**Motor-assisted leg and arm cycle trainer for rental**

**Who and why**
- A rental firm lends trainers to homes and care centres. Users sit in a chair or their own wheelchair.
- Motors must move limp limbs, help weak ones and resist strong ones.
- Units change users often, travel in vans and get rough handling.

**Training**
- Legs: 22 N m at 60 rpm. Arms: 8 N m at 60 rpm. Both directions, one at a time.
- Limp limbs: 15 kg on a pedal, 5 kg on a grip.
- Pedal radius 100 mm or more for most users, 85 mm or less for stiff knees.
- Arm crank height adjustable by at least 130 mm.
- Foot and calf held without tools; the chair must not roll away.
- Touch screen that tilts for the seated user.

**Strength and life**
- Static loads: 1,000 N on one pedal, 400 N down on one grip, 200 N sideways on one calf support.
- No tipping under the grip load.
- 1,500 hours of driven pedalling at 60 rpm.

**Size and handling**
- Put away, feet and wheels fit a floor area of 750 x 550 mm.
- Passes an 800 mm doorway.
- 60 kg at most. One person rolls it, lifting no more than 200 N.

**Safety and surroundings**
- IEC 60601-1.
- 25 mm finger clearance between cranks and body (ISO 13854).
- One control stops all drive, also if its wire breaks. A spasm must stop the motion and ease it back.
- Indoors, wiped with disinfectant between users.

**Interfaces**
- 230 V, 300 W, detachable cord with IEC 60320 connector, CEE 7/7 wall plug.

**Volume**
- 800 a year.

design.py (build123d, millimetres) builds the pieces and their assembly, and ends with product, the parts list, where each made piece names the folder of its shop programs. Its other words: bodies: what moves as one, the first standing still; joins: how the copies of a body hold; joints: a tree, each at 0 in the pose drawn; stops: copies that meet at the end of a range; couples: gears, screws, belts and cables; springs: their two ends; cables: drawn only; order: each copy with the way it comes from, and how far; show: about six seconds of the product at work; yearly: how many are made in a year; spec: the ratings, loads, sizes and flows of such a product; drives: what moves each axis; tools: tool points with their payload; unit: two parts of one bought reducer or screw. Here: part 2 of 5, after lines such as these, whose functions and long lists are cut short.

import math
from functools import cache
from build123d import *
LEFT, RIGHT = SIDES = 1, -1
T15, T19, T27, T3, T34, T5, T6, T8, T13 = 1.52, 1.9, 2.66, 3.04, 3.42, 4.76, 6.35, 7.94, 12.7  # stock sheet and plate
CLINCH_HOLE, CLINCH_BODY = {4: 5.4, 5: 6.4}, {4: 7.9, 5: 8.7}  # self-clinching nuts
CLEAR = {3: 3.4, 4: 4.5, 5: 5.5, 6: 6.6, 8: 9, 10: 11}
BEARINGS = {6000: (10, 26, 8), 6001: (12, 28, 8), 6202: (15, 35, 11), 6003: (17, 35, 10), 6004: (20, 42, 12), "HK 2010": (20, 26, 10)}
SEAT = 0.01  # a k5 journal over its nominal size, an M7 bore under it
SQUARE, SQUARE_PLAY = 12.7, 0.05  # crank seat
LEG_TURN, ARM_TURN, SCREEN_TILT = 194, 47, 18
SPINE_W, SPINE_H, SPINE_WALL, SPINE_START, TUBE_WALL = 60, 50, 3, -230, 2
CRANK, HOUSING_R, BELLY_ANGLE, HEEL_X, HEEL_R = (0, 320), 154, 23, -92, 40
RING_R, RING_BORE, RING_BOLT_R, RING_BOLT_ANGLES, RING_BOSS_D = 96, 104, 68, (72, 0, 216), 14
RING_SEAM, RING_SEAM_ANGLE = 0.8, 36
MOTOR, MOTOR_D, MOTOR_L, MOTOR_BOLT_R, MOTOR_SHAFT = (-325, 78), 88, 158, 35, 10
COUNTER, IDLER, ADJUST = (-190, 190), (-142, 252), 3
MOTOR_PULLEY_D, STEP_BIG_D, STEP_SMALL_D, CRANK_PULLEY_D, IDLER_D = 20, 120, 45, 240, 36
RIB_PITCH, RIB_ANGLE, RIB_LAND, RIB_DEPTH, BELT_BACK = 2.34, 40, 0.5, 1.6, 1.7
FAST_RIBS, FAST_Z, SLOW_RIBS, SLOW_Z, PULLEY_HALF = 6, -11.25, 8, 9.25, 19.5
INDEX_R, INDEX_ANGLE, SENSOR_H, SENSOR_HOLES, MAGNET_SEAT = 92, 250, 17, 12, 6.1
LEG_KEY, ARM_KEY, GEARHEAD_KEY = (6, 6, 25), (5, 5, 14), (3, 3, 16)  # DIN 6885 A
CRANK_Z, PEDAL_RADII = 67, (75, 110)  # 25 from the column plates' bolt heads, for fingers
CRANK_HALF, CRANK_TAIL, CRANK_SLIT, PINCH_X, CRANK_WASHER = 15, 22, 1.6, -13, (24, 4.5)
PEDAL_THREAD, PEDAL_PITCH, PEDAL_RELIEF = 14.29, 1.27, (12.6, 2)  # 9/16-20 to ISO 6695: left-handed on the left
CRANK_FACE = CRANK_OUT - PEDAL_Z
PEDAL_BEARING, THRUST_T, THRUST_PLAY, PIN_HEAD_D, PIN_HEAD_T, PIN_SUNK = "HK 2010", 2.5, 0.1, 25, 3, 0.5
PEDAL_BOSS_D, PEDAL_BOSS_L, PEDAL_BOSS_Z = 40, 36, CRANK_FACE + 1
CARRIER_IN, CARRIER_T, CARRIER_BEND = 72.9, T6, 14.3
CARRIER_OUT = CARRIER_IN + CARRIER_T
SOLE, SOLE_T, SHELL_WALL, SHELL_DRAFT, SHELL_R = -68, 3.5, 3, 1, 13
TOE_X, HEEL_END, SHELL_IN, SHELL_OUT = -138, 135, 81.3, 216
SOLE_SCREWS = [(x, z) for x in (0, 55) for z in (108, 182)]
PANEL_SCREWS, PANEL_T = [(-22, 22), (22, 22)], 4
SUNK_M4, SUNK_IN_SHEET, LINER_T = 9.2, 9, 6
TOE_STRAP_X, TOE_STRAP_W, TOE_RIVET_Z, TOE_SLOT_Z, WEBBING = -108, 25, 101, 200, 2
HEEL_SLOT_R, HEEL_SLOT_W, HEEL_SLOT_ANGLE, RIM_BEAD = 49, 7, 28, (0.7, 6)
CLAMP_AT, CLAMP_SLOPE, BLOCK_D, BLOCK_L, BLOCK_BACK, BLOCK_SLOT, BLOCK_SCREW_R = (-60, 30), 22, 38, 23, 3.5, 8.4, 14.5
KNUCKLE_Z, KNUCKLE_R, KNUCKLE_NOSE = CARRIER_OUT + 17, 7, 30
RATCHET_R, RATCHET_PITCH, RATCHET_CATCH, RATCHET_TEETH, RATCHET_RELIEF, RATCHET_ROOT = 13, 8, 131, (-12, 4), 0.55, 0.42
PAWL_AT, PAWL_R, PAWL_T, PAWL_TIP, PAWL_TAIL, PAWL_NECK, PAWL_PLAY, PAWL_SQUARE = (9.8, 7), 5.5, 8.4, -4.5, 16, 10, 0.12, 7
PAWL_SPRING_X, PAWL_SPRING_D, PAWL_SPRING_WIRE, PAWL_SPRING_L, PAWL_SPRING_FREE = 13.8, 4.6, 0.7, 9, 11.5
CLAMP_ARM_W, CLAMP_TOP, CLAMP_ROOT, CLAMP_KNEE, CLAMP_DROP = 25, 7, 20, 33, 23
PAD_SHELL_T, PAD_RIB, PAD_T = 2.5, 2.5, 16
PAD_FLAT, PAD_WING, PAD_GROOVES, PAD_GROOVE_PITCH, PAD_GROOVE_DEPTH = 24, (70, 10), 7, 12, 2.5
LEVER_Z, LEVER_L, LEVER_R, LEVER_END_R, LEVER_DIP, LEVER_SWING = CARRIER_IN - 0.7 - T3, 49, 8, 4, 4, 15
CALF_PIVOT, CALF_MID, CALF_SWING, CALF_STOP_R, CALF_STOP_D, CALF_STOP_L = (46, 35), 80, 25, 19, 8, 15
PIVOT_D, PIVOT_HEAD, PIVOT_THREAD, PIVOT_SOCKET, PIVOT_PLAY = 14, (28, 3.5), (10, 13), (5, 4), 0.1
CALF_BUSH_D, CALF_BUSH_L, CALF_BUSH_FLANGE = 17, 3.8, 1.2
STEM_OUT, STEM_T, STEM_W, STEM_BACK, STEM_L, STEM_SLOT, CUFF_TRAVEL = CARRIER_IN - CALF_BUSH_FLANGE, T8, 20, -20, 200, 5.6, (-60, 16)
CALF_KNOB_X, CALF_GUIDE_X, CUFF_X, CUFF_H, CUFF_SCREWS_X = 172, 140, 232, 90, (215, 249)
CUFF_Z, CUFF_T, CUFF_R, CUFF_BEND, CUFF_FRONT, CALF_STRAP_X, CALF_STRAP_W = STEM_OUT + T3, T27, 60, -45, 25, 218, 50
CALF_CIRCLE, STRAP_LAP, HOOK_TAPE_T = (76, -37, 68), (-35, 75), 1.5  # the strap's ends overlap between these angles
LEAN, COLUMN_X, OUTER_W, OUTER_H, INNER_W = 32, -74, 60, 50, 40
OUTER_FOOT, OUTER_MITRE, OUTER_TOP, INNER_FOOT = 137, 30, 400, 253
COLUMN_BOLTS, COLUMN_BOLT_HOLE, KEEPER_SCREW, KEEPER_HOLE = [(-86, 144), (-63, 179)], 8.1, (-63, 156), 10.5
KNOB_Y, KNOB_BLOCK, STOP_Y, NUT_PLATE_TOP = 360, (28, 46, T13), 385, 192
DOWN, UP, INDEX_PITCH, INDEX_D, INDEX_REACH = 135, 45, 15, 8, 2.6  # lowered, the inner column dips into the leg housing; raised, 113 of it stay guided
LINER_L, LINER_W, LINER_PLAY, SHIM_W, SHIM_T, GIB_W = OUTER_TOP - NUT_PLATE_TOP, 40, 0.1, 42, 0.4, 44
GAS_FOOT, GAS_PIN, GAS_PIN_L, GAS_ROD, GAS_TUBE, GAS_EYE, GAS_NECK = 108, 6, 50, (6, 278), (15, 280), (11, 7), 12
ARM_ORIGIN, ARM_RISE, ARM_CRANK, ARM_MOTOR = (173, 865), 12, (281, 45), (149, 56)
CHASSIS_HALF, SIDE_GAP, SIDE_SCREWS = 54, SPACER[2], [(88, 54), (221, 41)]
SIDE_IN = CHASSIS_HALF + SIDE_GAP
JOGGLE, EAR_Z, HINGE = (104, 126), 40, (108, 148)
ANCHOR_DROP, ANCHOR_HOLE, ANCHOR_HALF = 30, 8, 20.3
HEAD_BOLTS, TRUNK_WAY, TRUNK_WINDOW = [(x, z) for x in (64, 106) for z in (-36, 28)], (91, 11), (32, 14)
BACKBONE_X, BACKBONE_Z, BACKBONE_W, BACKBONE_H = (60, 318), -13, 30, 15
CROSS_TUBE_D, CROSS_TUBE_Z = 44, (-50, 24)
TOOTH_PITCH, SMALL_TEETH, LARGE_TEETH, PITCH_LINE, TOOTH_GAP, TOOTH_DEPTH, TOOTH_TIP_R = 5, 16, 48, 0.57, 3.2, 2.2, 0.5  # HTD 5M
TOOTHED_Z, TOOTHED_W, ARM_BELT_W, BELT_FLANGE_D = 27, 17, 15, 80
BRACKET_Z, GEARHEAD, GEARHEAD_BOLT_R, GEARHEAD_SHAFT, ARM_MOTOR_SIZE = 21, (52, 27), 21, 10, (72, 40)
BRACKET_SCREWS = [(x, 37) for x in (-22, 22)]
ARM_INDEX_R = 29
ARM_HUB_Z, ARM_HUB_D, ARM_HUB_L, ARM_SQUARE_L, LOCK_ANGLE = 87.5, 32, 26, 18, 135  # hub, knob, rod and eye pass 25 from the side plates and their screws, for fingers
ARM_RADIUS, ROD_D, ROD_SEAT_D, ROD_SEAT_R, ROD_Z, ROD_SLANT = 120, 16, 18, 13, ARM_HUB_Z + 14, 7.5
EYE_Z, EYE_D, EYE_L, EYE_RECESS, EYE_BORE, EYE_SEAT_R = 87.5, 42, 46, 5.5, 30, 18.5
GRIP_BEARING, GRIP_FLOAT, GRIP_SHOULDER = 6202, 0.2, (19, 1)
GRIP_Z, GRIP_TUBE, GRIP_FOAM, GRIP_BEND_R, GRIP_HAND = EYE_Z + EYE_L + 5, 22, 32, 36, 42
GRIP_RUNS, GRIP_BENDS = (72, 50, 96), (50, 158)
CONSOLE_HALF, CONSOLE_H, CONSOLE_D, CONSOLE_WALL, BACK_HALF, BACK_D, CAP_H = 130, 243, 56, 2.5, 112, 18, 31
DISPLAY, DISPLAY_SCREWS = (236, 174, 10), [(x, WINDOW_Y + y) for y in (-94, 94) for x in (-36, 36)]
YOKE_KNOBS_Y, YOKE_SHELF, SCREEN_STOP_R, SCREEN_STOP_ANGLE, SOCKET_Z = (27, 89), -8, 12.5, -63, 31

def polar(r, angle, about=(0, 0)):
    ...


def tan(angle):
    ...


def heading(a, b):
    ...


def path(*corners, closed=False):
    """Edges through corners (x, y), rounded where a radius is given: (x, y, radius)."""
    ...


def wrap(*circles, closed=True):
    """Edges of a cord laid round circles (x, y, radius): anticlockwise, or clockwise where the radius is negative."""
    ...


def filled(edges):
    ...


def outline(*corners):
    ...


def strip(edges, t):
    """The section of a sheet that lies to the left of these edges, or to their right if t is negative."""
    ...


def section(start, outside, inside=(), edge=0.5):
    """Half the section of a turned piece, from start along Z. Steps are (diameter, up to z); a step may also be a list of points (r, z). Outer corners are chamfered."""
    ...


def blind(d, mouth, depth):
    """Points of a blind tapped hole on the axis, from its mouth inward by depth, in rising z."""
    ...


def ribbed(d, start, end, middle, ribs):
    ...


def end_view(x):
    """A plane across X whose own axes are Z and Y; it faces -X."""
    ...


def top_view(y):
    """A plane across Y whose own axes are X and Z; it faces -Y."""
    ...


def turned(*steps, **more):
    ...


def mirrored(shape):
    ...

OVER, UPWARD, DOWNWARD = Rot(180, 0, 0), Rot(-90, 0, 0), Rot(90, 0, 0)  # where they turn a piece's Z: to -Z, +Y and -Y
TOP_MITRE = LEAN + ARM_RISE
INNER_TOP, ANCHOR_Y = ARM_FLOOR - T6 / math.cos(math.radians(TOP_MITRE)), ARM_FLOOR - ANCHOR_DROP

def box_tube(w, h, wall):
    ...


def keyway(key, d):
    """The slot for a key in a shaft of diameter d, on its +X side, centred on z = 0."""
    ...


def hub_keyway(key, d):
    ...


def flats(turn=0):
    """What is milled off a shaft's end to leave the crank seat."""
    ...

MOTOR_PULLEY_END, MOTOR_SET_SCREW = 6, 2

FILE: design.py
@cache
def make_motor_pulley():
    with BuildPart() as pulley:
        revolve(section(-PULLEY_HALF, [ribbed(MOTOR_PULLEY_D, -PULLEY_HALF, MOTOR_PULLEY_END, FAST_Z, FAST_RIBS)], [(MOTOR_SHAFT + 0.02, MOTOR_PULLEY_END)]), Axis.Z)
        with Locations(Pos(MOTOR_PULLEY_D / 2, 0, MOTOR_SET_SCREW) * Rot(0, 90, 0)):
            Hole(4 / 2, MOTOR_PULLEY_D / 2)
    return pulley.part


def ribbed_belt(circles, middle, ribs):
    """A belt whose ribs lie in the grooves of the pulleys; the circles are those of its ribs' roots."""
    edges = wrap(*circles)
    top = (RIB_PITCH - RIB_LAND) / 2 - 0.01
    tip, half = top - RIB_DEPTH * tan(RIB_ANGLE / 2), ribs * RIB_PITCH / 2
    teeth = [(depth, middle + (i - (ribs - 1) / 2) * RIB_PITCH + along) for i in range(ribs) for depth, along in ((0, -top), (RIB_DEPTH, -tip), (RIB_DEPTH, tip), (0, top))]
    profile = outline((-BELT_BACK, middle - half), (0, middle - half), *teeth, (0, middle + half), (-BELT_BACK, middle + half))
    with BuildPart() as belt:
        sweep(Plane(edges[0] @ 0, x_dir=Vector(0, 0, 1).cross(edges[0] % 0), z_dir=edges[0] % 0) * profile, Wire(edges))
    return belt.part


@cache
def make_fast_belt():
    return ribbed_belt([(*MOTOR, MOTOR_PULLEY_D / 2 + 0.02), (*COUNTER, STEP_BIG_D / 2 + 0.02)], FAST_Z, FAST_RIBS)


@cache
def make_slow_belt():
    return ribbed_belt([(*COUNTER, STEP_SMALL_D / 2 + 0.02), (*CRANK, CRANK_PULLEY_D / 2 + 0.02), (*IDLER, -IDLER_D / 2 - BELT_BACK - 0.02)], SLOW_Z, SLOW_RIBS)


# ---------------------------------------------------------------- column
def outer_foot(x):
    return OUTER_FOOT + (x - COLUMN_X) * tan(OUTER_MITRE)


@cache
def make_column_plate():
    """Joins the column to the leg housing, in a ring round the crank. The column's bolts fit their holes, and clamp bare faces."""
    front, back = COLUMN_X - OUTER_H / 2, COLUMN_X + OUTER_H / 2
    throat = 26
    hollow = (back + throat, math.sqrt((RING_R + throat + 0.2) ** 2 - (back + throat) ** 2), -throat)
    with BuildPart() as plate:
        with BuildSketch():
            add(filled(wrap((0, 0, RING_R), hollow, (back, 211, 0), (front, 167, 0), (front + 50, 20, 50))))
            Circle(RING_BORE / 2, mode=Mode.SUBTRACT)
            with Locations(Rot(0, 0, RING_SEAM_ANGLE + LEAN)):
                Rectangle(RING_R + 1, RING_SEAM, align=(Align.MIN, Align.CENTER), mode=Mode.SUBTRACT)
            with Locations(*COLUMN_BOLTS):
                Circle(COLUMN_BOLT_HOLE / 2, mode=Mode.SUBTRACT)
            with Locations(*[polar(RING_BOLT_R, a + LEAN) for a in RING_BOLT_ANGLES[1:]]):
                Circle(CLEAR[8] / 2, mode=Mode.SUBTRACT)
            with Locations(polar(RING_BOLT_R, RING_BOLT_ANGLES[0] + LEAN)):
                SlotOverall(25, CLEAR[8], rotation=RING_BOLT_ANGLES[0] + LEAN + 90, mode=Mode.SUBTRACT)
            with Locations(KEEPER_SCREW):
                Circle(KEEPER_HOLE / 2, mode=Mode.SUBTRACT)
        extrude(amount=T5)
    return plate.part


DRAIN_Y, PEG_Y, DRAIN_D, KNOB_HOLE, GAS_PIN_HOLE = 148, 374, 6, 13, GAS_PIN + 0.5


@cache
def make_outer_column():
    with BuildPart() as tube:
        extrude(Pos(COLUMN_X, 0, 0) * top_view(OUTER_TOP) * box_tube(OUTER_H, OUTER_W, TUBE_WALL), OUTER_TOP - 100)
        split(bisect_by=Plane((COLUMN_X, OUTER_FOOT, 0), z_dir=(-tan(OUTER_MITRE), 1, 0)))
        for places, d in ((COLUMN_BOLTS, COLUMN_BOLT_HOLE), ([KEEPER_SCREW], CLEAR[5])):
            with Locations(*places):
                Hole(d / 2)
        for x, y, d in ((-1, KNOB_Y, KNOB_HOLE), (-1, DRAIN_Y, DRAIN_D), (-1, PEG_Y, DRAIN_D), (1, PEG_Y, DRAIN_D), (1, STOP_Y, CLINCH_HOLE[5])):
            with Locations(end_view(COLUMN_X + x * OUTER_H / 2)), Locations((0, y)):
                Hole(d / 2, 5)
    return tube.part


@cache
def make_nut_plate():
    """Lies inside the outer column."""
    left, right = COLUMN_X - 20.5, COLUMN_X + 20.5
    with BuildPart() as plate:
        extrude(outline((left, outer_foot(left) + 2, 2), (right, outer_foot(right) + 1, 2), (right, NUT_PLATE_TOP, 2), (left, NUT_PLATE_TOP, 2)), T6)
        for places, d in ((COLUMN_BOLTS, 8), ([KEEPER_SCREW], 5)):
            with Locations(*places):
                Hole(d / 2)
    return plate.part


@cache
def make_knob_block():
    with BuildPart() as block:
        with BuildSketch():
            RectangleRounded(*KNOB_BLOCK[:2], 5)
            Circle(12 / 2, mode=Mode.SUBTRACT)
        extrude(amount=KNOB_BLOCK[2])
    return block.part


INDEX_HOLES = [KNOB_Y - UP + INDEX_PITCH * i for i in range((UP + DOWN) // INDEX_PITCH + 1)]
INDEX_HOLE = INDEX_D + 0.2


def stop_slot():
    with BuildSketch(end_view(COLUMN_X + INNER_W / 2)) as slot, Locations((0, STOP_Y + (DOWN - UP) / 2)):
        SlotOverall(UP + DOWN + 5.2, 5.5, rotation=90)
    return slot.sketch


@cache
def make_inner_column():
    with BuildPart() as tube:
        extrude(Pos(COLUMN_X, 0, 0) * top_view(INNER_FOOT - INNER_W) * box_tube(INNER_W, INNER_W, TUBE_WALL), -INNER_TOP)
        split(bisect_by=Plane((COLUMN_X, INNER_FOOT, 0), z_dir=(-tan(OUTER_MITRE), 1, 0)))
        split(bisect_by=Plane((COLUMN_X, INNER_TOP, 0), z_dir=(-tan(TOP_MITRE), 1, 0)), keep=Keep.BOTTOM)
        with Locations(end_view(COLUMN_X - INNER_W / 2)), Locations(*[(0, y) for y in INDEX_HOLES]):
            Hole(INDEX_HOLE / 2, 5)
        extrude(stop_slot(), 5, dir=(-1, 0, 0), mode=Mode.SUBTRACT)
        with Locations((COLUMN_X, ANCHOR_Y)):
            Hole(ANCHOR_HOLE / 2)
    return tube.part


@cache
def make_head_plate():
    """Welded on the inner column's mitre."""
    with BuildPart() as plate:
        with BuildSketch():
            add(outline((52, -45, 8), (140, -45, 8), (140, 27, 4), (124, 27, 4), (114, 37, 4), (52, 37, 8)))
            with Locations(TRUNK_WAY):
                SlotOverall(*TRUNK_WINDOW, mode=Mode.SUBTRACT)
            with Locations(*HEAD_BOLTS):
                Circle(6 / 2, mode=Mode.SUBTRACT)
        extrude(amount=T6)
    return plate.part


@cache
def make_spring_anchor():
    """A cross pin, pushed from outside through the inner column's walls and the gas spring's upper eye.."""
    return turned(-ANCHOR_HALF, [(ANCHOR_HOLE - 0.1, ANCHOR_HALF)], [blind(5, -ANCHOR_HALF, 9), blind(5, ANCHOR_HALF, -9)], edge=0.2)


LINER_WALL, GIB_T = ((outer - 2 * TUBE_WALL - INNER_W) / 2 - LINER_PLAY - SHIM_T for outer in (OUTER_H, OUTER_W))
LINER_HOLES = [(KNOB_Y, KNOB_HOLE), (STOP_Y, 6)]


@cache
def make_liner():
    """Guides the inner column in front or behind, and keeps the gibs in. Its back lies on z = 0, its collar on y = 0.."""
    inner, outer, deep = INNER_W / 2 + LINER_PLAY + 0.2, OUTER_W / 2 - 0.6, 20
    with BuildPart() as liner:
        Box(LINER_W, LINER_L, LINER_WALL, align=(Align.CENTER, Align.MAX, Align.MIN))
        with Locations((0, 0, LINER_WALL)):
            Box(2 * outer, 2, LINER_WALL + SHIM_T + TUBE_WALL, align=(Align.CENTER, Align.MIN, Align.MAX))
        with BuildSketch(Plane.XY.offset(LINER_WALL)):
            add(outline((inner, 0), (outer, 0), (outer, 2), (inner, 2)))
        mirror(extrude(amount=deep - LINER_WALL, taper=0.6), Plane.YZ)
        for y, d in LINER_HOLES:
            with Locations((0, y - OUTER_TOP)):
                Hole(d / 2)
        with Locations((0, PEG_Y - OUTER_TOP)):
            Cylinder(DRAIN_D / 2 - 0.1, SHIM_T + TUBE_WALL - 0.2, align=(Align.CENTER, Align.CENTER, Align.MAX))
    return liner.part


@cache
def make_gib():
    """Guides the inner column sideways, all the way down to the nut plate.."""
    with BuildPart() as gib:
        Box(GIB_W, LINER_L, GIB_T, align=(Align.CENTER, Align.MAX, Align.MIN))
    return gib.part


@cache
def make_shim():
    """Lies behind each liner and gib."""
    with BuildPart() as shim:
        Box(SHIM_W, LINER_L, SHIM_T, align=(Align.CENTER, Align.MAX, Align.MIN))
        for y, d in (*LINER_HOLES, (PEG_Y, DRAIN_D)):
            with Locations((0, y - OUTER_TOP)):
                Hole(d / 2)
    return shim.part


# ---------------------------------------------------------------- leg cranks and pedals
PINCH = Pos(PINCH_X, CRANK_HALF, T13 / 2) * UPWARD


@cache
def leg_crank_blank():
    with BuildPart() as blank:
        with BuildSketch():
            add(filled(wrap(*[(4 - CRANK_TAIL, i * (CRANK_HALF - 4), 4) for i in (1, -1)], (0, 0, CRANK_HALF), (PEDAL_RADII[1], 0, 13.5), (0, 0, CRANK_HALF))))
        extrude(amount=T13)
    return blank.part


def leg_crank():
    """Slit behind its square, which a screw draws shut on the shaft."""
    with BuildPart() as crank:
        add(leg_crank_blank())
        with BuildSketch():
            Rectangle(SQUARE, SQUARE)
            Rectangle(CRANK_TAIL + 1, CRANK_SLIT, align=(Align.MAX, Align.CENTER))
            with Locations(*[(r, 0) for r in PEDAL_RADII]):
                Circle(PEDAL_THREAD / 2)
        extrude(amount=T13, mode=Mode.SUBTRACT)
        with Locations(PINCH):
            Hole(6 / 2)
            Hole(CLEAR[6] / 2, CRANK_HALF)
    return crank.part


@cache
def make_leg_crank_left():
    """Tapped left-handed for its pedal."""
    return leg_crank()


@cache
def make_leg_crank_right():
    return leg_crank()


@cache
def make_crank_washer():
    """Takes a countersunk M8 screw, so that the calf rest's pivot passes over its cap.."""
    d, high = CRANK_WASHER
    return turned(0, [(d, high)], [[(5, 0), (5, high - 4), (9, high)]], edge=0)


PIN_TOP = PEDAL_BOSS_Z + PEDAL_BOSS_L - PIN_SUNK
PIN_HEAD = PIN_TOP - PIN_HEAD_T
PIN_THREAD_Z, PIN_SOCKET = (CRANK_FACE - T13 + 0.2, CRANK_FACE - PEDAL_RELIEF[1]), (6, 5)
NEEDLES_Z = CRANK_FACE + THRUST_PLAY + THRUST_T, PIN_HEAD - THRUST_PLAY - THRUST_T - BEARINGS[PEDAL_BEARING][2]
BOSS_SHOULDER = NEEDLES_Z[0] + BEARINGS[PEDAL_BEARING][2] - PEDAL_BOSS_Z, NEEDLES_Z[1] - PEDAL_BOSS_Z


def pedal_pin_section():
    d, top = BEARINGS[PEDAL_BEARING][0] - SEAT, PIN_TOP
    outside = [(PEDAL_THREAD, PIN_THREAD_Z[1]), (PEDAL_RELIEF[0], CRANK_FACE), (d, PIN_HEAD), (PIN_HEAD_D, top)]
    return section(PIN_THREAD_Z[0], outside, [(0, top - 9.3), [(0, top - 9.3), (3, top - 7.5), (3, top)]], edge=0.3)


def pedal_pin():
    """Its shoulder is tightened on the crank; the needles run on its journal, and its head lies sunk in the boss."""
    with BuildPart() as pin:
        revolve(pedal_pin_section(), Axis.Z)
        with BuildSketch(Plane.XY.offset(PIN_TOP)):
            RegularPolygon(PIN_SOCKET[0] / 2 + 0.02, 6, major_radius=False)
        extrude(amount=-PIN_SOCKET[1], mode=Mode.SUBTRACT)
    return pin.part


@cache
def make_pedal_pin_left():
    """Its thread is left-handed."""
    return pedal_pin()


@cache
def make_pedal_pin_right():
    return pedal_pin()


@cache
def make_thrust_ring():
    """Pressed into each end of the pedal boss: it takes the side load and keeps the grease in.."""
    d, outer, _ = BEARINGS[PEDAL_BEARING]
    lead_in = [(outer / 2 - 0.3, 0), (outer / 2 + 0.025, 0.5)]
    return turned(0, [lead_in, (outer + 0.05, THRUST_T)], [(d + 0.2, THRUST_T)], edge=0)


@cache
def make_pedal_boss():
    seat = BEARINGS[PEDAL_BEARING][1] - SEAT
    rim = [(PEDAL_BOSS_D / 2, PEDAL_BOSS_L - 3), (PEDAL_BOSS_D / 2 - 3, PEDAL_BOSS_L)]
    return turned(0, [(PEDAL_BOSS_D, rim[0][1]), rim], [(seat, BOSS_SHOULDER[0]), (23, BOSS_SHOULDER[1]), (seat, PEDAL_BOSS_L)])


def on_carrier(x, y):
    """Where a point of the hinge block lies on the carrier."""
    return polar(x, CLAMP_SLOPE, polar(y, CLAMP_SLOPE + 90, CLAMP_AT))


CALF_STOP = polar(CALF_STOP_R, CALF_MID - 90, CALF_PIVOT)
BLOCK_HOLES, BLOCK_DOWEL = [polar(BLOCK_SCREW_R, a) for a in (-52, 135)], polar(13, 220)
BLOCK_SCREWS, DOWEL = [on_carrier(*at) for at in BLOCK_HOLES], on_carrier(*BLOCK_DOWEL)
CARRIER_X, CARRIER_END, PIVOT_HOLE = (-22, 74), 200, 10.2


@cache
def make_carrier_left():
    """Hangs from the pedal boss and runs under the sole."""
    with BuildPart() as carrier:
        with BuildSketch(end_view(CARRIER_X[1])):
            add(strip(path((CARRIER_IN, -50), (CARRIER_IN, SOLE - CARRIER_T, CARRIER_T + CARRIER_BEND), (CARRIER_END, SOLE - CARRIER_T)), CARRIER_T))
        extrude(amount=CARRIER_X[1] - CARRIER_X[0])
        with BuildSketch(Plane.XY.offset(CARRIER_IN)):
            add(filled(wrap((CARRIER_X[0], -50, 0), (CARRIER_X[1], -50, 0), (CARRIER_X[1] - 10, 38, 10), (-20, 60, -27), (*CLAMP_AT, BLOCK_D / 2 + 1.5))))
            with Locations(CALF_PIVOT):
                Circle(PIVOT_HEAD[0] / 2)
            Circle(PEDAL_BOSS_D / 2 + 0.1, mode=Mode.SUBTRACT)
            for places, d in (([on_carrier(*PAWL_AT)], PAWL_NECK), ([DOWEL], 5), (BLOCK_SCREWS, CLEAR[4]), (PANEL_SCREWS, 4), ([CALF_PIVOT], PIVOT_HOLE), ([CALF_STOP], CALF_STOP_D + 0.2)):
                with Locations(*places):
                    Circle(d / 2, mode=Mode.SUBTRACT)
        extrude(amount=CARRIER_T)
        with Locations(top_view(SOLE)), Locations(*SOLE_SCREWS):
            Hole(4 / 2, CARRIER_T + 1)
    return carrier.part


@cache
def make_carrier_right():
    return mirrored(make_carrier_left())


SHELL_TOP = 50
INNER_RIM = [(TOE_X + 1, SOLE + SOLE_T), (-122, -1, 5), (-82, 12), (-74, 8), (-44, 8), (-36, -1), (-22, -1), (-19, -22, 17), (19, -22, 17), (22, -1), (34, 18), (60, 18), (66, 46), (HEEL_END + 9, 46)]
OUTER_RIM = [(TOE_X + 1, SOLE + SOLE_T + 1), (-93, SOLE + SOLE_T + 1), (-86, -48, 4), (HEEL_END + 9, -14)]


def shell_form(inset):
    """The foot shell's tub, rising past its rim and its open toe; or the room inside it."""
    heel_r, floor = (SHELL_OUT - SHELL_IN) / 2 - 3 - inset, SOLE + SOLE_T * bool(inset)
    with BuildPart() as tub:
        with BuildSketch(top_view(floor)):
            near, far = SHELL_IN + inset, SHELL_OUT - inset
            add(outline((TOE_X - 30, near), (HEEL_END - inset, near, heel_r), (HEEL_END - inset, far, heel_r), (TOE_X - 30, far)))
        extrude(amount=floor - SHELL_TOP)
        draft(tub.faces().filter_by(lambda f: abs(f.normal_at().Y) < 0.5), Plane((0, floor, 0), z_dir=(0, -1, 0)), SHELL_DRAFT)
        fillet([e for e in tub.faces().sort_by(Axis.Y)[0].edges() if e.center().X > TOE_X], SHELL_R - inset)
    return tub.part


@cache
def shell_room():
    """The foot's room and all that lies above the rim."""
    sky = 90
    with BuildPart() as room:
        add(shell_form(SHELL_WALL))
        for rim, start, end in ((INNER_RIM, 40, 150), (OUTER_RIM, 196, 260)):
            above = outline((TOE_X - 60, sky), (TOE_X - 60, SOLE + SOLE_T), (TOE_X - 1, SOLE + SOLE_T), *rim, (HEEL_END + 60, rim[-1][1]), (HEEL_END + 60, sky))
            extrude(Pos(0, 0, start) * above, end - start, dir=(0, 0, 1))
        with BuildSketch(end_view(HEEL_END + 60)):
            add(outline((92, sky), (92, 46), (100, 46), (197, -21), (260, -21), (260, sky)))
        extrude(amount=HEEL_END - TOE_X + 120)
    return room.part


def rim_bead():
    """The raised edge along the outer wall."""
    (x0, y0, _), (x1, y1), (proud, wide) = *OUTER_RIM[2:], RIM_BEAD
    rim = lambda x, more: (x, y0 + (x - x0) * (y1 - y0) / (x1 - x0) + more)
    with BuildPart() as bead:
        add(shell_form(-proud))
        extrude(Pos(0, 0, SHELL_OUT - 1) * outline(rim(x0 + 4, 2), rim(x0 + 8, -wide), rim(62, -wide), rim(66, 2)), 6, dir=(0, 0, 1), mode=Mode.INTERSECT)
    return bead.part


@cache
def make_foot_shell_left():
    heel = HEEL_END - (SHELL_OUT - SHELL_IN) / 2, (SHELL_OUT + SHELL_IN) / 2
    with BuildPart() as shell:
        add([shell_form(0), rim_bead()])
        add(shell_room(), mode=Mode.SUBTRACT)
        split(bisect_by=Plane((TOE_X, SOLE + SOLE_T, 0), z_dir=(1, tan(1), 0)))
        with Locations(Plane((0, SOLE + SOLE_T, 0), x_dir=(1, 0, 0), z_dir=(0, 1, 0))), Locations(*[(x, -z) for x, z in SOLE_SCREWS]):
            CounterSinkHole(CLEAR[4] / 2, SUNK_M4 / 2, SOLE_T + 1, 90)
        with BuildSketch(top_view(SOLE + SOLE_T)):
            with Locations((TOE_STRAP_X, TOE_RIVET_Z)):
                Circle(4.2 / 2)
            with Locations((TOE_STRAP_X, TOE_SLOT_Z)):
                RectangleRounded(TOE_STRAP_W + 2, WEBBING + 1, 0.5)
            SlotArc(Edge.make_three_point_arc(*(polar(HEEL_SLOT_R, i * HEEL_SLOT_ANGLE, heel) for i in (-1, 0, 1))), HEEL_SLOT_W)
        extrude(amount=SOLE_T + 1, mode=Mode.SUBTRACT)
    return shell.part


@cache
def make_foot_shell_right():
    return mirrored(make_foot_shell_left())


def wall_panel(k):
    """Closes the shell's wall above the pedal boss."""
    with BuildPart() as panel:
        with BuildSketch():
            add(outline((-35, 0), (21, 0), (32.5, 18.5), (32.5, 45, 3), (-35, 29, 3)))
            Circle(PEDAL_BOSS_D / 2 + 0.5, mode=Mode.SUBTRACT)
        extrude(amount=PANEL_T)
        with Locations(Plane.XY.offset(PANEL_T)), Locations(*PANEL_SCREWS):
            CounterSinkHole(CLEAR[4] / 2, SUNK_M4 / 2, counter_sink_angle=90)
    return panel.part if k == LEFT else mirrored(panel.part)


@cache
def make_wall_panel_left():
    return wall_panel(LEFT)


@cache
def make_wall_panel_right():
    return wall_panel(RIGHT)


@cache
def make_toe_strap():
    """Riveted at one end; the other is drawn tight through the sole and a buckle under it."""
    sole, middle = SOLE + SOLE_T, TOE_SLOT_Z + WEBBING / 2
    with BuildPart() as strap:
        run = path((TOE_RIVET_Z + 10, sole), (TOE_RIVET_Z - 11, sole, 4.5), (TOE_RIVET_Z - 11, sole + 50, 30), (middle, sole + 40, 30), (middle, sole - 50))
        extrude(end_view(0) * strip(run, -WEBBING), TOE_STRAP_W / 2, both=True)
        with Locations(top_view(sole)), Locations((0, TOE_RIVET_Z)):
            Hole(4.2 / 2, WEBBING + 1)
    return strap.part


# ---------------------------------------------------------------- instep clamps
# The pad is pushed down on the foot, and a sprung pawl holds it there by the knuckle's ratchet; pressing the lever's red tip lets it go.
PAWL_EDGE, PAWL_SEAT, POCKET_DEPTH = polar(RATCHET_R, RATCHET_CATCH + RATCHET_PITCH)[1] + 0.02, PAWL_AT[1] - PAWL_R, PAWL_T + 0.2


def block_section():
    return section(0, [(BLOCK_D, BLOCK_L)], edge=0.6)


def sided(k, *corners):
    return outline(*[(k * x, *rest) for x, *rest in corners])


def pawl_pocket(k):
    """The room for the pawl and its spring in the block's back.."""
    near, far, floor, r = PAWL_SPRING_X - PAWL_SPRING_D / 2 - 0.7, PAWL_SPRING_X + PAWL_SPRING_D / 2 + 0.7, PAWL_SEAT - PAWL_SPRING_L, 1.25
    return sided(k, (near, floor, 0.85), (far, floor, 0.85), (far, 6, r), (14.3, 11, 4), (8, 14.6, 4), (-3.5, 17.4, r), (-5.4, 12.5, r), (-5.4, 8, r), (3.6, 8, 0.5), (3.6, 0.6, 3), (near, 0.6, 0.5))


def hinge_block(k):
    with BuildPart() as block:
        revolve(block_section(), Axis.Z)
        with Locations((0, 0, BLOCK_BACK)):
            Box(BLOCK_SLOT, BLOCK_D, BLOCK_L, align=(Align.CENTER, Align.CENTER, Align.MIN), mode=Mode.SUBTRACT)
        extrude(pawl_pocket(k), POCKET_DEPTH, mode=Mode.SUBTRACT)
        with Locations(*[Pos(k * x, y) * OVER for x, y in BLOCK_HOLES]):
            Hole(3.3 / 2)
            Hole(4 / 2, 10)
        with Locations((k * BLOCK_DOWEL[0], BLOCK_DOWEL[1])):
            Hole(5 / 2)
        with Locations(end_view(0)), Locations((KNUCKLE_Z - CARRIER_OUT, 0)):
            Hole(6 / 2)
    return block.part


@cache
def make_hinge_block_left():
    return hinge_block(LEFT)


@cache
def make_hinge_block_right():
    return hinge_block(RIGHT)


PAWL_Z = LEVER_Z + 0.2 - CARRIER_OUT, LEVER_Z + T3 - CARRIER_OUT  # its end, its shoulder


def pawl_section():
    return section(PAWL_Z[0], [(PAWL_NECK - PAWL_PLAY, PAWL_PLAY), (32, PAWL_T)], [blind(4, PAWL_Z[0], 8.5), (0, PAWL_T)], edge=0)


def pawl_outline(k, throat=1.25):
    """Its finger lies across the ratchet, its tail on the spring."""
    (x, y), r = PAWL_AT, PAWL_R
    hub = [(x - r + 1, PAWL_EDGE, throat)] * bool(throat) + [(x - r + 1, y - r, 4.4)]
    return Pos(-k * x, -y) * sided(k, (PAWL_TIP, PAWL_EDGE), *hub, (PAWL_TAIL, y - r, 0.3), (PAWL_TAIL, y - 3, 1), (x + r - 1.1, y + r, 5.4), (PAWL_TIP, y + r, 0.5))


def clamp_pawl(k):
    """The tooth's thrust presses its head on the carrier.."""
    with BuildPart() as pawl:
        revolve(pawl_section(), Axis.Z)
        with BuildSketch():
            Circle(BLOCK_D / 2)
            add(pawl_outline(k), mode=Mode.SUBTRACT)
        extrude(amount=PAWL_T, mode=Mode.SUBTRACT)
        with BuildSketch(Plane.XY.offset(PAWL_Z[1])):
            Circle(PAWL_R)
            Rectangle(PAWL_SQUARE, PAWL_SQUARE, mode=Mode.SUBTRACT)
        extrude(amount=-T3, mode=Mode.SUBTRACT)
    return pawl.part


@cache
def make_clamp_pawl_left():
    return clamp_pawl(LEFT)


@cache
def make_clamp_pawl_right():
    return clamp_pawl(RIGHT)


@cache
def make_pawl_spring():
    return turned(0, [(PAWL_SPRING_D, PAWL_SPRING_L)], [(PAWL_SPRING_D - 2 * PAWL_SPRING_WIRE, PAWL_SPRING_L)], edge=0)


@cache
def make_clamp_lever():
    with BuildPart() as lever:
        with BuildSketch():
            add(filled(wrap((0, 0, LEVER_R), (LEVER_L, 0, LEVER_END_R))))
            Rectangle(PAWL_SQUARE + 0.15, PAWL_SQUARE + 0.15, rotation=LEVER_DIP, mode=Mode.SUBTRACT)
        extrude(amount=T3)
    return lever.part


def ratchet_teeth():
    """Roots and tips in turn. The tooth that is caught stands square to the pawl's face, and the pawl rests on the next."""
    root = polar(RATCHET_R, RATCHET_CATCH)[0], polar(RATCHET_R, RATCHET_CATCH + RATCHET_PITCH)[1] - RATCHET_RELIEF
    turns = [RATCHET_PITCH * i for i in range(RATCHET_TEETH[0], RATCHET_TEETH[1] + 1)]
    return [p for a in turns for p in ((*polar(math.hypot(*root), heading((0, 0), root) + a), RATCHET_ROOT), polar(RATCHET_R, RATCHET_CATCH + a))[::-1]][:-1]


def knuckle(rim):
    top = CLAMP_TOP - T34
    with BuildPart() as piece:
        with BuildSketch():
            add(outline((KNUCKLE_NOSE, top), (RATCHET_R - 1, top, 1), *rim, (-7, -KNUCKLE_R, 6), (RATCHET_R, -KNUCKLE_R, 10), (KNUCKLE_NOSE - 2, -1.5, 1)))
            Circle(6.1 / 2, mode=Mode.SUBTRACT)
        extrude(amount=T8)
    return piece.part


@cache
def make_clamp_knuckle():
    """Its origin lies on the hinge pin."""
    return knuckle(ratchet_teeth())


@cache
def make_clamp_arm():
    """Its origin lies on the hinge pin."""
    with BuildPart() as arm:
        run = path(polar(56, -CLAMP_DROP, (CLAMP_KNEE, CLAMP_TOP)), (CLAMP_KNEE, CLAMP_TOP, 3 * T34), (CLAMP_ROOT, CLAMP_TOP))
        extrude(end_view(0) * strip(run, T34), CLAMP_ARM_W / 2, both=True)
        for end, r in ((-1, 9), (0, 6)):
            fillet([e for e in arm.faces().sort_by(Axis.Z)[end].edges() if e.length < 2 * T34], r)
    return arm.part


PAD = Pos(0, CLAMP_TOP, CLAMP_KNEE) * Rot(CLAMP_DROP, 0, 0) * Pos(0, -T34, 0)
PAD_SHELL_HALF = [(18, 2, 2), (52, 4, 12), (52, 53, 16), (26, 64, 8), (24, 89, 8)]
PAD_HALF = [(49, 6, 10), (49, 51, 14), (22, 63, 8)]


def pad_outline(half):
    return outline(*half, *[(-x, z, r) for x, z, r in half[::-1]])


def pad_arch(drop):
    """The pad's back, or its face: flat under the arm, curving down at the wings and at the tip."""
    with BuildPart() as arch:
        with BuildSketch(end_view(70)):
            add(outline((-10, -60), (110, -60), (110, -drop - 24), (71, -drop, 26 - drop), (-10, -drop)))
        extrude(amount=140)
        with BuildSketch(Plane.XY.offset(-10)):
            half = [(PAD_WING[0], -60), (PAD_WING[0], -drop - PAD_WING[1]), (PAD_FLAT, -drop, 90 - drop)]
            add(outline(*half, *[(-x, *rest) for x, *rest in half[::-1]]))
        extrude(amount=120, mode=Mode.INTERSECT)
    return arch.part


def pad_layer(half, drop, t):
    with BuildPart() as layer:
        with BuildSketch(top_view(-32)):
            add(pad_outline(half))
        extrude(amount=-34)
        draft(layer.faces().filter_by(lambda f: abs(f.normal_at().Y) < 0.5), Plane((0, -8, 0), z_dir=(0, 1, 0)), 2)
        add(pad_arch(drop), mode=Mode.INTERSECT)
        add(pad_arch(drop + t), mode=Mode.SUBTRACT)
    return layer.part


@cache
def make_pad_shell():
    """The pad's hard back; the arm lies between its two ribs."""
    with BuildPart() as shell:
        with BuildSketch(top_view(-20)), Locations((0, 45)), GridLocations(CLAMP_ARM_W + 3, 0, 2, 1):
            RectangleRounded(2.6, 82, 1)
        extrude(amount=-24, taper=0.6)
        add(pad_arch(-PAD_RIB), mode=Mode.INTERSECT)
        add(pad_arch(PAD_SHELL_T / 2), mode=Mode.SUBTRACT)
        add(pad_layer(PAD_SHELL_HALF, 0, PAD_SHELL_T))
    return shell.part


def pad_grooves():
    """The vee grooves between the ribs of the pad's face."""
    fall = lambda x: max(0, abs(x) - PAD_FLAT) * PAD_WING[1] / (PAD_WING[0] - PAD_FLAT)
    places = [(i - (PAD_GROOVES - 1) / 2) * PAD_GROOVE_PITCH for i in range(PAD_GROOVES)]
    with BuildPart() as vees:
        with BuildSketch(), Locations(*[(x, PAD_GROOVE_DEPTH - PAD_SHELL_T - PAD_T - fall(x)) for x in places]):
            add(outline((0, 0, 1), (-5.5, -5), (5.5, -5)))
        extrude(amount=PAD_HALF[-1][1] + 4)
    return vees.part


@cache
def make_instep_pad():
    """It gives by one tooth's travel."""
    with BuildPart() as pad:
        add(pad_layer(PAD_HALF, PAD_SHELL_T, PAD_T))
        add(pad_grooves(), mode=Mode.SUBTRACT)
    return pad.part

# ---------------------------------------------------------------- calf rests
@cache
def make_calf_stem():
    top, bottom = STEM_BACK + STEM_W / 2, STEM_BACK - STEM_W / 2
    slot = CALF_GUIDE_X + CUFF_TRAVEL[0] - 5 / 2, CALF_KNOB_X + CUFF_TRAVEL[1] + 5 / 2
    with BuildPart() as stem:
        with BuildSketch():
            add(outline((-19, bottom, 8), (STEM_L, bottom, 4), (STEM_L, top, 4), (19, top, 8), (14, 14.5, 12), (-19, 14.5, 12)))
            Circle(CALF_BUSH_D / 2, mode=Mode.SUBTRACT)
            SlotArc(Edge.make_three_point_arc(*(polar(CALF_STOP_R, -90 + i * (CALF_SWING - 0.6)) for i in (-1, 0, 1))), CALF_STOP_D + 0.4, mode=Mode.SUBTRACT)
            with Locations((sum(slot) / 2, STEM_BACK)):
                SlotOverall(slot[1] - slot[0], STEM_SLOT, mode=Mode.SUBTRACT)
        extrude(amount=STEM_T)
    return stem.part


@cache
def make_calf_stop():
    """Plug-welded into the carrier and dressed flush.."""
    with BuildPart() as pin:
        Cylinder(CALF_STOP_D / 2, CALF_STOP_L, align=(Align.CENTER, Align.CENTER, Align.MIN))
    return pin.part


@cache
def make_calf_bush():
    """Pressed into each face of the stem."""
    return turned(-CALF_BUSH_L, [(CALF_BUSH_D + 0.05, 0), (PIVOT_HEAD[0], CALF_BUSH_FLANGE)], [(PIVOT_D + PIVOT_PLAY, CALF_BUSH_FLANGE)], edge=0.2)


PIVOT_SHOULDER, PIVOT_RELIEF = STEM_T + 2 * CALF_BUSH_FLANGE + PIVOT_PLAY, (8, 2)


def calf_pivot_section():
    (head, high), (thread, end), (key_size, deep) = PIVOT_HEAD, PIVOT_THREAD, PIVOT_SOCKET
    tip = end - deep - 2 - key_size / 2 / tan(59)
    pilot = [(0, tip), [(0, tip), (key_size / 2, end - deep - 2), (key_size / 2, end)]]
    return section(-PIVOT_SHOULDER - high, [(head, -PIVOT_SHOULDER), (PIVOT_D, 0), PIVOT_RELIEF, (thread, end)], pilot, edge=0.3)


@cache
def make_calf_pivot():
    """Its nut draws its shoulder onto the carrier, at z = 0, while a key holds it by its end."""
    with BuildPart() as pivot:
        revolve(calf_pivot_section(), Axis.Z)
        with BuildSketch(Plane.XY.offset(PIVOT_THREAD[1])):
            RegularPolygon(PIVOT_SOCKET[0] / 2 + 0.02, 6, major_radius=False)
        extrude(amount=-PIVOT_SOCKET[1], mode=Mode.SUBTRACT)
    return pivot.part


SLIDER_X, SLIDER_HALF, SLIDER_DEEP = (126, 260), 16.2, 13


@cache
def make_calf_slider():
    """Its web lies on z = 0, its flanges reach down past the stem."""
    with BuildPart() as slider:
        run = path((T3 - SLIDER_DEEP, -SLIDER_HALF), (T3, -SLIDER_HALF, 2 * T3), (T3, SLIDER_HALF, 2 * T3), (T3 - SLIDER_DEEP, SLIDER_HALF))
        extrude(end_view(SLIDER_X[1]) * strip(run, T3), SLIDER_X[1] - SLIDER_X[0], dir=(-1, 0, 0))
        for x, d in ((CALF_KNOB_X, CLINCH_HOLE[5]), (CALF_GUIDE_X, 5)):
            with Locations((x, 0)):
                Hole(d / 2)
        with Locations(*[Pos(x, 0) * OVER for x in CUFF_SCREWS_X]):
            CounterSinkHole(CLEAR[4] / 2, SUNK_IN_SHEET / 2, T3 + 1, 90)
    return slider.part


CUFF_WRAP = 95


def cuff_run(inset, front, wrap_angle, tail):
    """The line of the cuff's outside, inset, from its ear round the back of the calf; as (z, y)."""
    centre, r = (CUFF_R, CUFF_BEND), CUFF_R - inset
    end = polar(r, 180 + wrap_angle, centre)
    return wrap((inset, front, 0), (*centre, r), (*polar(tail, 270 + wrap_angle, end), 0), closed=False)


def cuff(inset, t, shorter, hole):
    with BuildPart() as piece:
        extrude(end_view(0) * strip(cuff_run(inset, CUFF_FRONT - shorter, CUFF_WRAP, 26 - shorter), t), CUFF_H / 2 - shorter, both=True)
        tips = [e for e in piece.edges().filter_by(GeomType.LINE) if abs(e.length - t) < 1e-3 and (e.center().Y > 0 or e.center().Z > CUFF_R + 15)]
        fillet(tips, 24 - shorter)
        with Locations(*[(x - CUFF_X, STEM_BACK, inset + t) for x in CUFF_SCREWS_X]):
            Hole(hole / 2, t)
    return piece.part


@cache
def make_calf_cuff():
    return cuff(0, CUFF_T, 0, CLINCH_HOLE[4])


@cache
def make_cuff_liner():
    return cuff(CUFF_T, LINER_T, 2, CLINCH_BODY[4] + 1)


@cache
def make_calf_strap():
    """Loop-faced webbing round the slider, the cuff and the calf; its outer end laps over the inner by 135."""
    deep, (*centre, r), (start, end) = -SLIDER_DEEP, CALF_CIRCLE, STRAP_LAP
    over = r + WEBBING + HOOK_TAPE_T
    behind = [(4, CUFF_FRONT + 1, 4.5), (deep + 2, STEM_BACK + SLIDER_HALF, 2.1), (deep + 2, STEM_BACK - SLIDER_HALF, 2.1), (CUFF_R, CUFF_BEND, CUFF_R)]
    run = wrap((*polar(4, start - 90, polar(r, start, centre)), 0), CALF_CIRCLE, *behind, (*centre, over), (*polar(25, end + 90, polar(over, end, centre)), 0), closed=False)
    with BuildPart() as strap:
        extrude(end_view(0) * strip(run, -WEBBING), CALF_STRAP_W / 2, both=True)
    return strap.part


@cache
def make_hook_tape():
    """Sewn under the calf strap's outer end."""
    (*centre, r), end = CALF_CIRCLE, STRAP_LAP[1]
    with BuildPart() as tape:
        run = Edge.make_three_point_arc(*(polar(r + WEBBING, end - a, centre) for a in (82, 41, 0)))
        extrude(end_view(0) * strip([run], -HOOK_TAPE_T), CALF_STRAP_W / 2, both=True)
    return tape.part


# ---------------------------------------------------------------- arm unit
CHASSIS_X, CHASSIS_END, CHASSIS_NOSE, CHASSIS_LIP = (8, 236), 346, (-34, 23), 18
ARM_INDEX = ARM_CRANK[0], TOOTHED_Z - 8
SADDLES_Z = BACKBONE_Z - BACKBONE_W / 2 - T5, BACKBONE_Z + BACKBONE_W / 2


@cache
def make_arm_chassis():
    """The floor of the arm unit, with the walls that its side plates are screwed to."""
    with BuildPart() as chassis:
        with BuildSketch(end_view(CHASSIS_X[1])):
            add(strip(path((-CHASSIS_HALF, 70), (-CHASSIS_HALF, 0, 2 * T3), (CHASSIS_HALF, 0, 2 * T3), (CHASSIS_HALF, 70)), T3))
        extrude(amount=CHASSIS_X[1] - CHASSIS_X[0])
        with BuildSketch():
            (x0, y0), (x1, y1) = SIDE_SCREWS
            add(outline((0, -1), (CHASSIS_X[1], -1), (CHASSIS_X[1], y1 + 8, 5), (x1 - 9, y1 + 8, 5), (x1 - 26, CHASSIS_LIP, 6), (x0 + 30, CHASSIS_LIP, 6), (x0 + 9, y0 + 8, 5), (x0 - 9, y0 + 8, 5), (x0 - 30, CHASSIS_LIP, 6), (CHASSIS_X[0] + 10, CHASSIS_LIP, 6), (0, 0)))
        extrude(amount=CHASSIS_HALF + 1, both=True, mode=Mode.INTERSECT)
        with BuildSketch(top_view(T3)):
            add(outline((CHASSIS_X[0], -CHASSIS_HALF + 8), (CHASSIS_X[0], CHASSIS_HALF - 8), (*CHASSIS_NOSE, 4), (CHASSIS_NOSE[0], -CHASSIS_NOSE[1], 4)))
            half = [(CHASSIS_X[1], CHASSIS_HALF - 8), (CHASSIS_X[1] + 4, CHASSIS_HALF - 8), (CHASSIS_X[1] + 4, CHASSIS_HALF - 1, 2), (CHASSIS_END, CHASSIS_HALF - 1, 6)]
            add(outline(*half, *[(x, -z, *r) for x, z, *r in half[::-1]]))
        extrude(amount=T3)
        with BuildSketch(top_view(T3)):
            with Locations(TRUNK_WAY):
                SlotOverall(*TRUNK_WINDOW)
            with Locations(*HEAD_BOLTS):
                Circle(CLEAR[6] / 2)
            with Locations(*[(ARM_MOTOR[0] + x, z) for x, z in BRACKET_SCREWS]):
                SlotCenterToCenter(2 * ADJUST, CLEAR[5])
            with Locations(ARM_INDEX), GridLocations(SENSOR_HOLES, 0, 2, 1):
                Circle(CLEAR[3] / 2)
        extrude(amount=T3, mode=Mode.SUBTRACT)
        with Locations(*SIDE_SCREWS):
            Hole(CLINCH_HOLE[5] / 2)
    return chassis.part


@cache
def make_backbone():
    """Welded on the floor, it takes the grips' twist and weight back to the column.."""
    with BuildPart() as tube:
        extrude(end_view(BACKBONE_X[1]) * Pos(BACKBONE_Z, T3 + BACKBONE_H / 2) * box_tube(BACKBONE_W, BACKBONE_H, TUBE_WALL), BACKBONE_X[1] - BACKBONE_X[0])
    return tube.part


@cache
def make_saddle():
    with BuildPart() as saddle:
        with BuildSketch():
            add(outline((-34, T3 - ARM_CRANK[1]), (34, T3 - ARM_CRANK[1]), (29, -2, 2), (-29, -2, 2)))
            Circle(CROSS_TUBE_D / 2 + 0.05, mode=Mode.SUBTRACT)
        extrude(amount=T5)
    return saddle.part


@cache
def make_cross_tube():
    (start, end), (_, outer, wide) = CROSS_TUBE_Z, BEARINGS[6003]
    return turned(start, [(CROSS_TUBE_D, end)], [(outer - SEAT, start + wide), (31, end - wide), (outer - SEAT, end)])


ARM_SHAFT_END, ARM_KEY_Z = ARM_HUB_Z + ARM_SQUARE_L - 0.5, TOOTHED_Z + TOOTHED_W / 2


def arm_shaft_section():
    (start, end), (d, _, wide), shoulder = CROSS_TUBE_Z, BEARINGS[6003], ARM_HUB_Z - 0.5
    outside = [(16.4, -shoulder), (d - 0.04, start), (d + SEAT, start + wide), (21, end - wide), (d + SEAT, TOOTHED_Z + TOOTHED_W), (d - 0.04, shoulder), (16.4, ARM_SHAFT_END)]
    return section(-ARM_SHAFT_END, outside, [blind(8, -ARM_SHAFT_END, 20), blind(8, ARM_SHAFT_END, -20)])


@cache
def make_arm_shaft():
    with BuildPart() as shaft:
        revolve(arm_shaft_section(), Axis.Z)
        for k in SIDES:
            extrude(Pos(0, 0, k * (ARM_HUB_Z - 0.5)) * flats(45), ARM_SQUARE_L, dir=(0, 0, k), mode=Mode.SUBTRACT)
        extrude(Pos(0, 0, ARM_KEY_Z) * keyway(ARM_KEY, 17), 6, dir=(1, 0, 0), mode=Mode.SUBTRACT)
    return shaft.part


def toothed_d(teeth):
    return round(teeth * TOOTH_PITCH / math.pi - 2 * PITCH_LINE, 2)


def tooth_gaps(teeth):
    """HTD 5M: round gaps, and round tips that clear the roots of the belt's teeth."""
    rim = toothed_d(teeth) / 2
    with BuildSketch() as wheel:
        Circle(rim)
        with PolarLocations(rim - TOOTH_DEPTH + TOOTH_GAP / 2, teeth):
            Circle(TOOTH_GAP / 2, mode=Mode.SUBTRACT)
        fillet(wheel.vertices(), TOOTH_TIP_R)
    with BuildSketch() as gaps:
        Circle(rim + 0.5)
        add(wheel.sketch, mode=Mode.SUBTRACT)
    return gaps.sketch


COLLAR_Z = -CROSS_TUBE_Z[0]
LARGE_LENGTH = COLLAR_Z - TOOTHED_Z


def large_toothed_section():
    return section(0, [(toothed_d(LARGE_TEETH), TOOTHED_W), (BELT_FLANGE_D, TOOTHED_W + 1.5), (40, LARGE_LENGTH)], [(17.04, LARGE_LENGTH)])


@cache
def make_large_toothed_pulley():
    with BuildPart() as pulley:
        revolve(large_toothed_section(), Axis.Z)
        extrude(tooth_gaps(LARGE_TEETH), TOOTHED_W, mode=Mode.SUBTRACT)
        extrude(hub_keyway(ARM_KEY, 17), LARGE_LENGTH, mode=Mode.SUBTRACT)
        with Locations((-ARM_INDEX_R, 0)):
            Hole(MAGNET_SEAT / 2, 3)
    return pulley.part


@cache
def make_belt_flange():
    """Clamped against the large pulley's open side.."""
    with BuildPart() as flange:
        with BuildSketch():
            Circle(BELT_FLANGE_D / 2)
            Circle(17.2 / 2, mode=Mode.SUBTRACT)
        extrude(amount=T15)
    return flange.part


SMALL_HUB, SMALL_SET_SCREW = (19, 8), TOOTHED_W + 4


def small_toothed_section():
    return section(0, [(toothed_d(SMALL_TEETH), TOOTHED_W), (SMALL_HUB[0], TOOTHED_W + SMALL_HUB[1])], [(GEARHEAD_SHAFT + 0.02, TOOTHED_W + SMALL_HUB[1])])


@cache
def make_small_toothed_pulley():
    with BuildPart() as pulley:
        revolve(small_toothed_section(), Axis.Z)
        extrude(tooth_gaps(SMALL_TEETH), TOOTHED_W, mode=Mode.SUBTRACT)
        extrude(hub_keyway(GEARHEAD_KEY, GEARHEAD_SHAFT), TOOTHED_W + SMALL_HUB[1], mode=Mode.SUBTRACT)
        with Locations(Pos(0, SMALL_HUB[0] / 2, SMALL_SET_SCREW) * UPWARD):
            Hole(4 / 2, SMALL_HUB[0] / 2)
    return pulley.part


@cache
def make_arm_belt():
    """Its teeth are left off."""
    loop = lambda more: filled(wrap((*ARM_MOTOR, toothed_d(SMALL_TEETH) / 2 + more), (*ARM_CRANK, toothed_d(LARGE_TEETH) / 2 + more)))
    with BuildPart() as belt:
        extrude(loop(1.7), ARM_BELT_W)
        extrude(loop(0.02), ARM_BELT_W, mode=Mode.SUBTRACT)
    return belt.part


def shaft_sleeve(length, edge):
    return turned(0, [(22, length)], [(17.1, length)], edge=edge)


@cache
def make_pulley_spacer():
    return shaft_sleeve(TOOTHED_Z - T15 - CROSS_TUBE_Z[1], 0)


@cache
def make_arm_collar():
    return shaft_sleeve(ARM_HUB_Z - COLLAR_Z, 0.3)


GEARHEAD_BOLTS = [polar(GEARHEAD_BOLT_R, 45 + 90 * i) for i in range(4)]


@cache
def make_motor_bracket():
    """Its origin lies on the gearmotor's axis.."""
    floor = T3 - ARM_MOTOR[1]
    with BuildPart() as bracket:
        with BuildSketch(end_view(31)):
            add(strip(path((BRACKET_Z, 28), (BRACKET_Z, floor, 2 * T3), (BRACKET_Z + 25, floor)), T3))
        extrude(amount=62)
        fillet(bracket.edges().filter_by(Axis.Z).group_by(Axis.Y)[-1], 14)
        Hole(26.2 / 2)
        with Locations(*[(*at, BRACKET_Z + T3) for at in GEARHEAD_BOLTS]):
            CounterSinkHole(CLEAR[4] / 2, SUNK_IN_SHEET / 2, T3 + 1, 90)
        with Locations(top_view(floor)), Locations(*BRACKET_SCREWS):
            Hole(CLINCH_HOLE[5] / 2, T3 + 1)
    return bracket.part


SCREEN_STOP, SCREEN_STOP_D, SCREEN_STOP_L = polar(SCREEN_STOP_R, SCREEN_STOP_ANGLE + SCREEN_TILT - ARM_RISE, HINGE), 6, 9


@cache
def make_screen_stop():
    """Plug-welded into a side plate and dressed flush.."""
    with BuildPart() as pin:
        Cylinder(SCREEN_STOP_D / 2, SCREEN_STOP_L, align=(Align.CENTER, Align.CENTER, Align.MIN))
    return pin.part


@cache
def make_side_plate_left():
    """A flank of the arm unit, cranked inward at the top to carry the screen."""
    (low, high), inset = JOGGLE, SIDE_IN - EAR_Z
    slope, top = math.hypot(high - low, inset), HINGE[1] + 11
    with BuildPart() as plate:
        extrude(end_view(350) * strip(path((SIDE_IN, 0), (SIDE_IN, low, T3), (EAR_Z, high, 2 * T3), (EAR_Z, top + 5)), -T3), 360, dir=(-1, 0, 0))
        extrude(outline((0, 0), (338, 0, 2), (338, 32, 2), (147, 64, 2), (171, 96), (171, 131), (140, 131), (122, 141, 4), (118, top, 9), (97, top, 9), (97, 131), (103, 129), (103, 112), (113, 105), (113, 101), (106, 96)), 70, dir=(0, 0, 1), mode=Mode.INTERSECT)
        with BuildSketch(Plane((0, low, SIDE_IN), x_dir=(1, 0, 0), z_dir=(0, inset, high - low))):
            add(outline((172, 3), (171, 3), (140, slope - 3), (140, slope + 9), (172, slope + 9)))
            add(outline((102, -2), (113, -2), (113, 3), (103, slope - 3), (102, slope - 3)))
        extrude(amount=12, both=True, mode=Mode.SUBTRACT)
        for places, d in ((SIDE_SCREWS, CLEAR[5]), ([HINGE], 6), ([SCREEN_STOP], SCREEN_STOP_D + 0.2)):
            with Locations(*places):
                Hole(d / 2, 70)
        with Locations(ARM_CRANK):
            Hole(13, 70)
    return plate.part


@cache
def make_side_plate_right():
    return mirrored(make_side_plate_left())


# ---------------------------------------------------------------- arm cranks and grips
LOCK = Rot(0, 0, LOCK_ANGLE) * Pos(ARM_HUB_D / 2, 0, 12) * Rot(0, 90, 0)


def arm_hub_section():
    return section(0, [(ARM_HUB_D, ARM_HUB_L)], [(SQUARE - 0.2, ARM_SQUARE_L), (22, ARM_HUB_L)])


@cache
def make_arm_hub():
    with BuildPart() as hub:
        revolve(arm_hub_section(), Axis.Z)
        with BuildSketch():
            Rectangle(SQUARE, SQUARE, rotation=45)
        extrude(amount=ARM_SQUARE_L, mode=Mode.SUBTRACT)
        with Locations(end_view(ARM_HUB_D / 2)), Locations((ROD_Z - ARM_HUB_Z, 0)):
            Hole(ROD_SEAT_D / 2, ARM_HUB_D / 2 - ROD_SEAT_R)
        with Locations(LOCK):
            Hole(5 / 2, ARM_HUB_D / 2)
    return hub.part


ROD_SPAN = ARM_RADIUS - ROD_SEAT_R - EYE_SEAT_R
ROD_L, ROD_END_Z = ROD_SPAN / math.cos(math.radians(ROD_SLANT)), ROD_Z + ROD_SPAN * tan(ROD_SLANT)


@cache
def make_arm_rod():
    with BuildPart() as rod:
        Cylinder(ROD_D / 2, 3 * ROD_L)
        for z, keep in ((0, Keep.TOP), (ROD_L, Keep.BOTTOM)):
            split(bisect_by=Plane((0, 0, z), z_dir=(tan(ROD_SLANT), 0, 1)), keep=keep)
    return rod.part


EYE_SHOULDERS = EYE_RECESS + BEARINGS[GRIP_BEARING][2], EYE_L - BEARINGS[GRIP_BEARING][2]


def arm_eye_section():
    seat = BEARINGS[GRIP_BEARING][1] - SEAT
    return section(0, [(EYE_D, EYE_L)], [(seat, EYE_SHOULDERS[0]), (EYE_BORE, EYE_SHOULDERS[1]), (seat, EYE_L)])


@cache
def make_arm_eye():
    with BuildPart() as eye:
        revolve(arm_eye_section(), Axis.Z)
        with Locations(end_view(-EYE_D / 2)), Locations((ROD_END_Z - EYE_Z, 0)):
            Hole(ROD_SEAT_D / 2, EYE_D / 2 - EYE_SEAT_R)
    return eye.part


AXLE_END = EYE_Z + EYE_RECESS - GRIP_FLOAT


@cache
def make_grip_axle():
    """It slides into two ball bearings; its screw tightens on its own end, and puts no load on the balls."""
    journal, spigot, face = BEARINGS[GRIP_BEARING][0] - SEAT, GRIP_TUBE - 2 * TUBE_WALL - 0.2, EYE_Z + EYE_L
    outside = [(journal, face), (GRIP_SHOULDER[0], face + GRIP_SHOULDER[1]), (GRIP_TUBE, GRIP_Z), (spigot, GRIP_Z + 15)]
    return turned(AXLE_END, outside, [blind(6, AXLE_END, 14), (0, GRIP_Z + 15)])


def grip_run(start=0, more=0):
    """The grip's centre line: out, down, then up into the horn; as (z, y)."""
    first = (GRIP_RUNS[0], -GRIP_BEND_R)
    low = polar(GRIP_RUNS[1], -GRIP_BENDS[0], polar(GRIP_BEND_R, 90 - GRIP_BENDS[0], first))
    second, up = polar(GRIP_BEND_R, 90 - GRIP_BENDS[0], low), GRIP_BENDS[1] - GRIP_BENDS[0]
    tip = polar(GRIP_RUNS[2] + more, up, polar(GRIP_BEND_R, up - 90, second))
    return end_view(0) * Wire(wrap((start, 0, 0), (*first, -GRIP_BEND_R), (*second, GRIP_BEND_R), (*tip, 0), closed=False))


def along_grip(d, start=0, more=0):
    with BuildPart() as bar:
        with BuildSketch(Plane.XY.offset(start)):
            Circle(d / 2)
        sweep(path=grip_run(start, more))
    return bar.part


@cache
def make_grip_tube():
    with BuildPart() as tube:
        with BuildSketch():
            Circle(GRIP_TUBE / 2)
            Circle(GRIP_TUBE / 2 - TUBE_WALL, mode=Mode.SUBTRACT)
        sweep(path=grip_run())
    return tube.part


@cache
def make_grip_foam():
    with BuildPart() as foam:
        add(along_grip(GRIP_FOAM, 5, 5))
        fillet(foam.faces().filter_by(GeomType.PLANE).edges(), 3)
        add(along_grip(GRIP_TUBE + 0.02, 0, 0.2), mode=Mode.SUBTRACT)
    return foam.part


# ---------------------------------------------------------------- console
BOSS_D, INSERT_HOLE, TONGUE_T, SOCKET_HOLE = 9, 5, 2, 12.2
DISPLAY_Z = CONSOLE_D - CONSOLE_WALL - 0.5 - DISPLAY[2]
DISPLAY_EAR = DISPLAY_Z + 2
BACK_RUN = [(-CONSOLE_HALF + 1, BACK_D - 1), (-BACK_HALF, 0, 2 * T19), (BACK_HALF, 0, 2 * T19), (CONSOLE_HALF - 1, BACK_D - 1)]
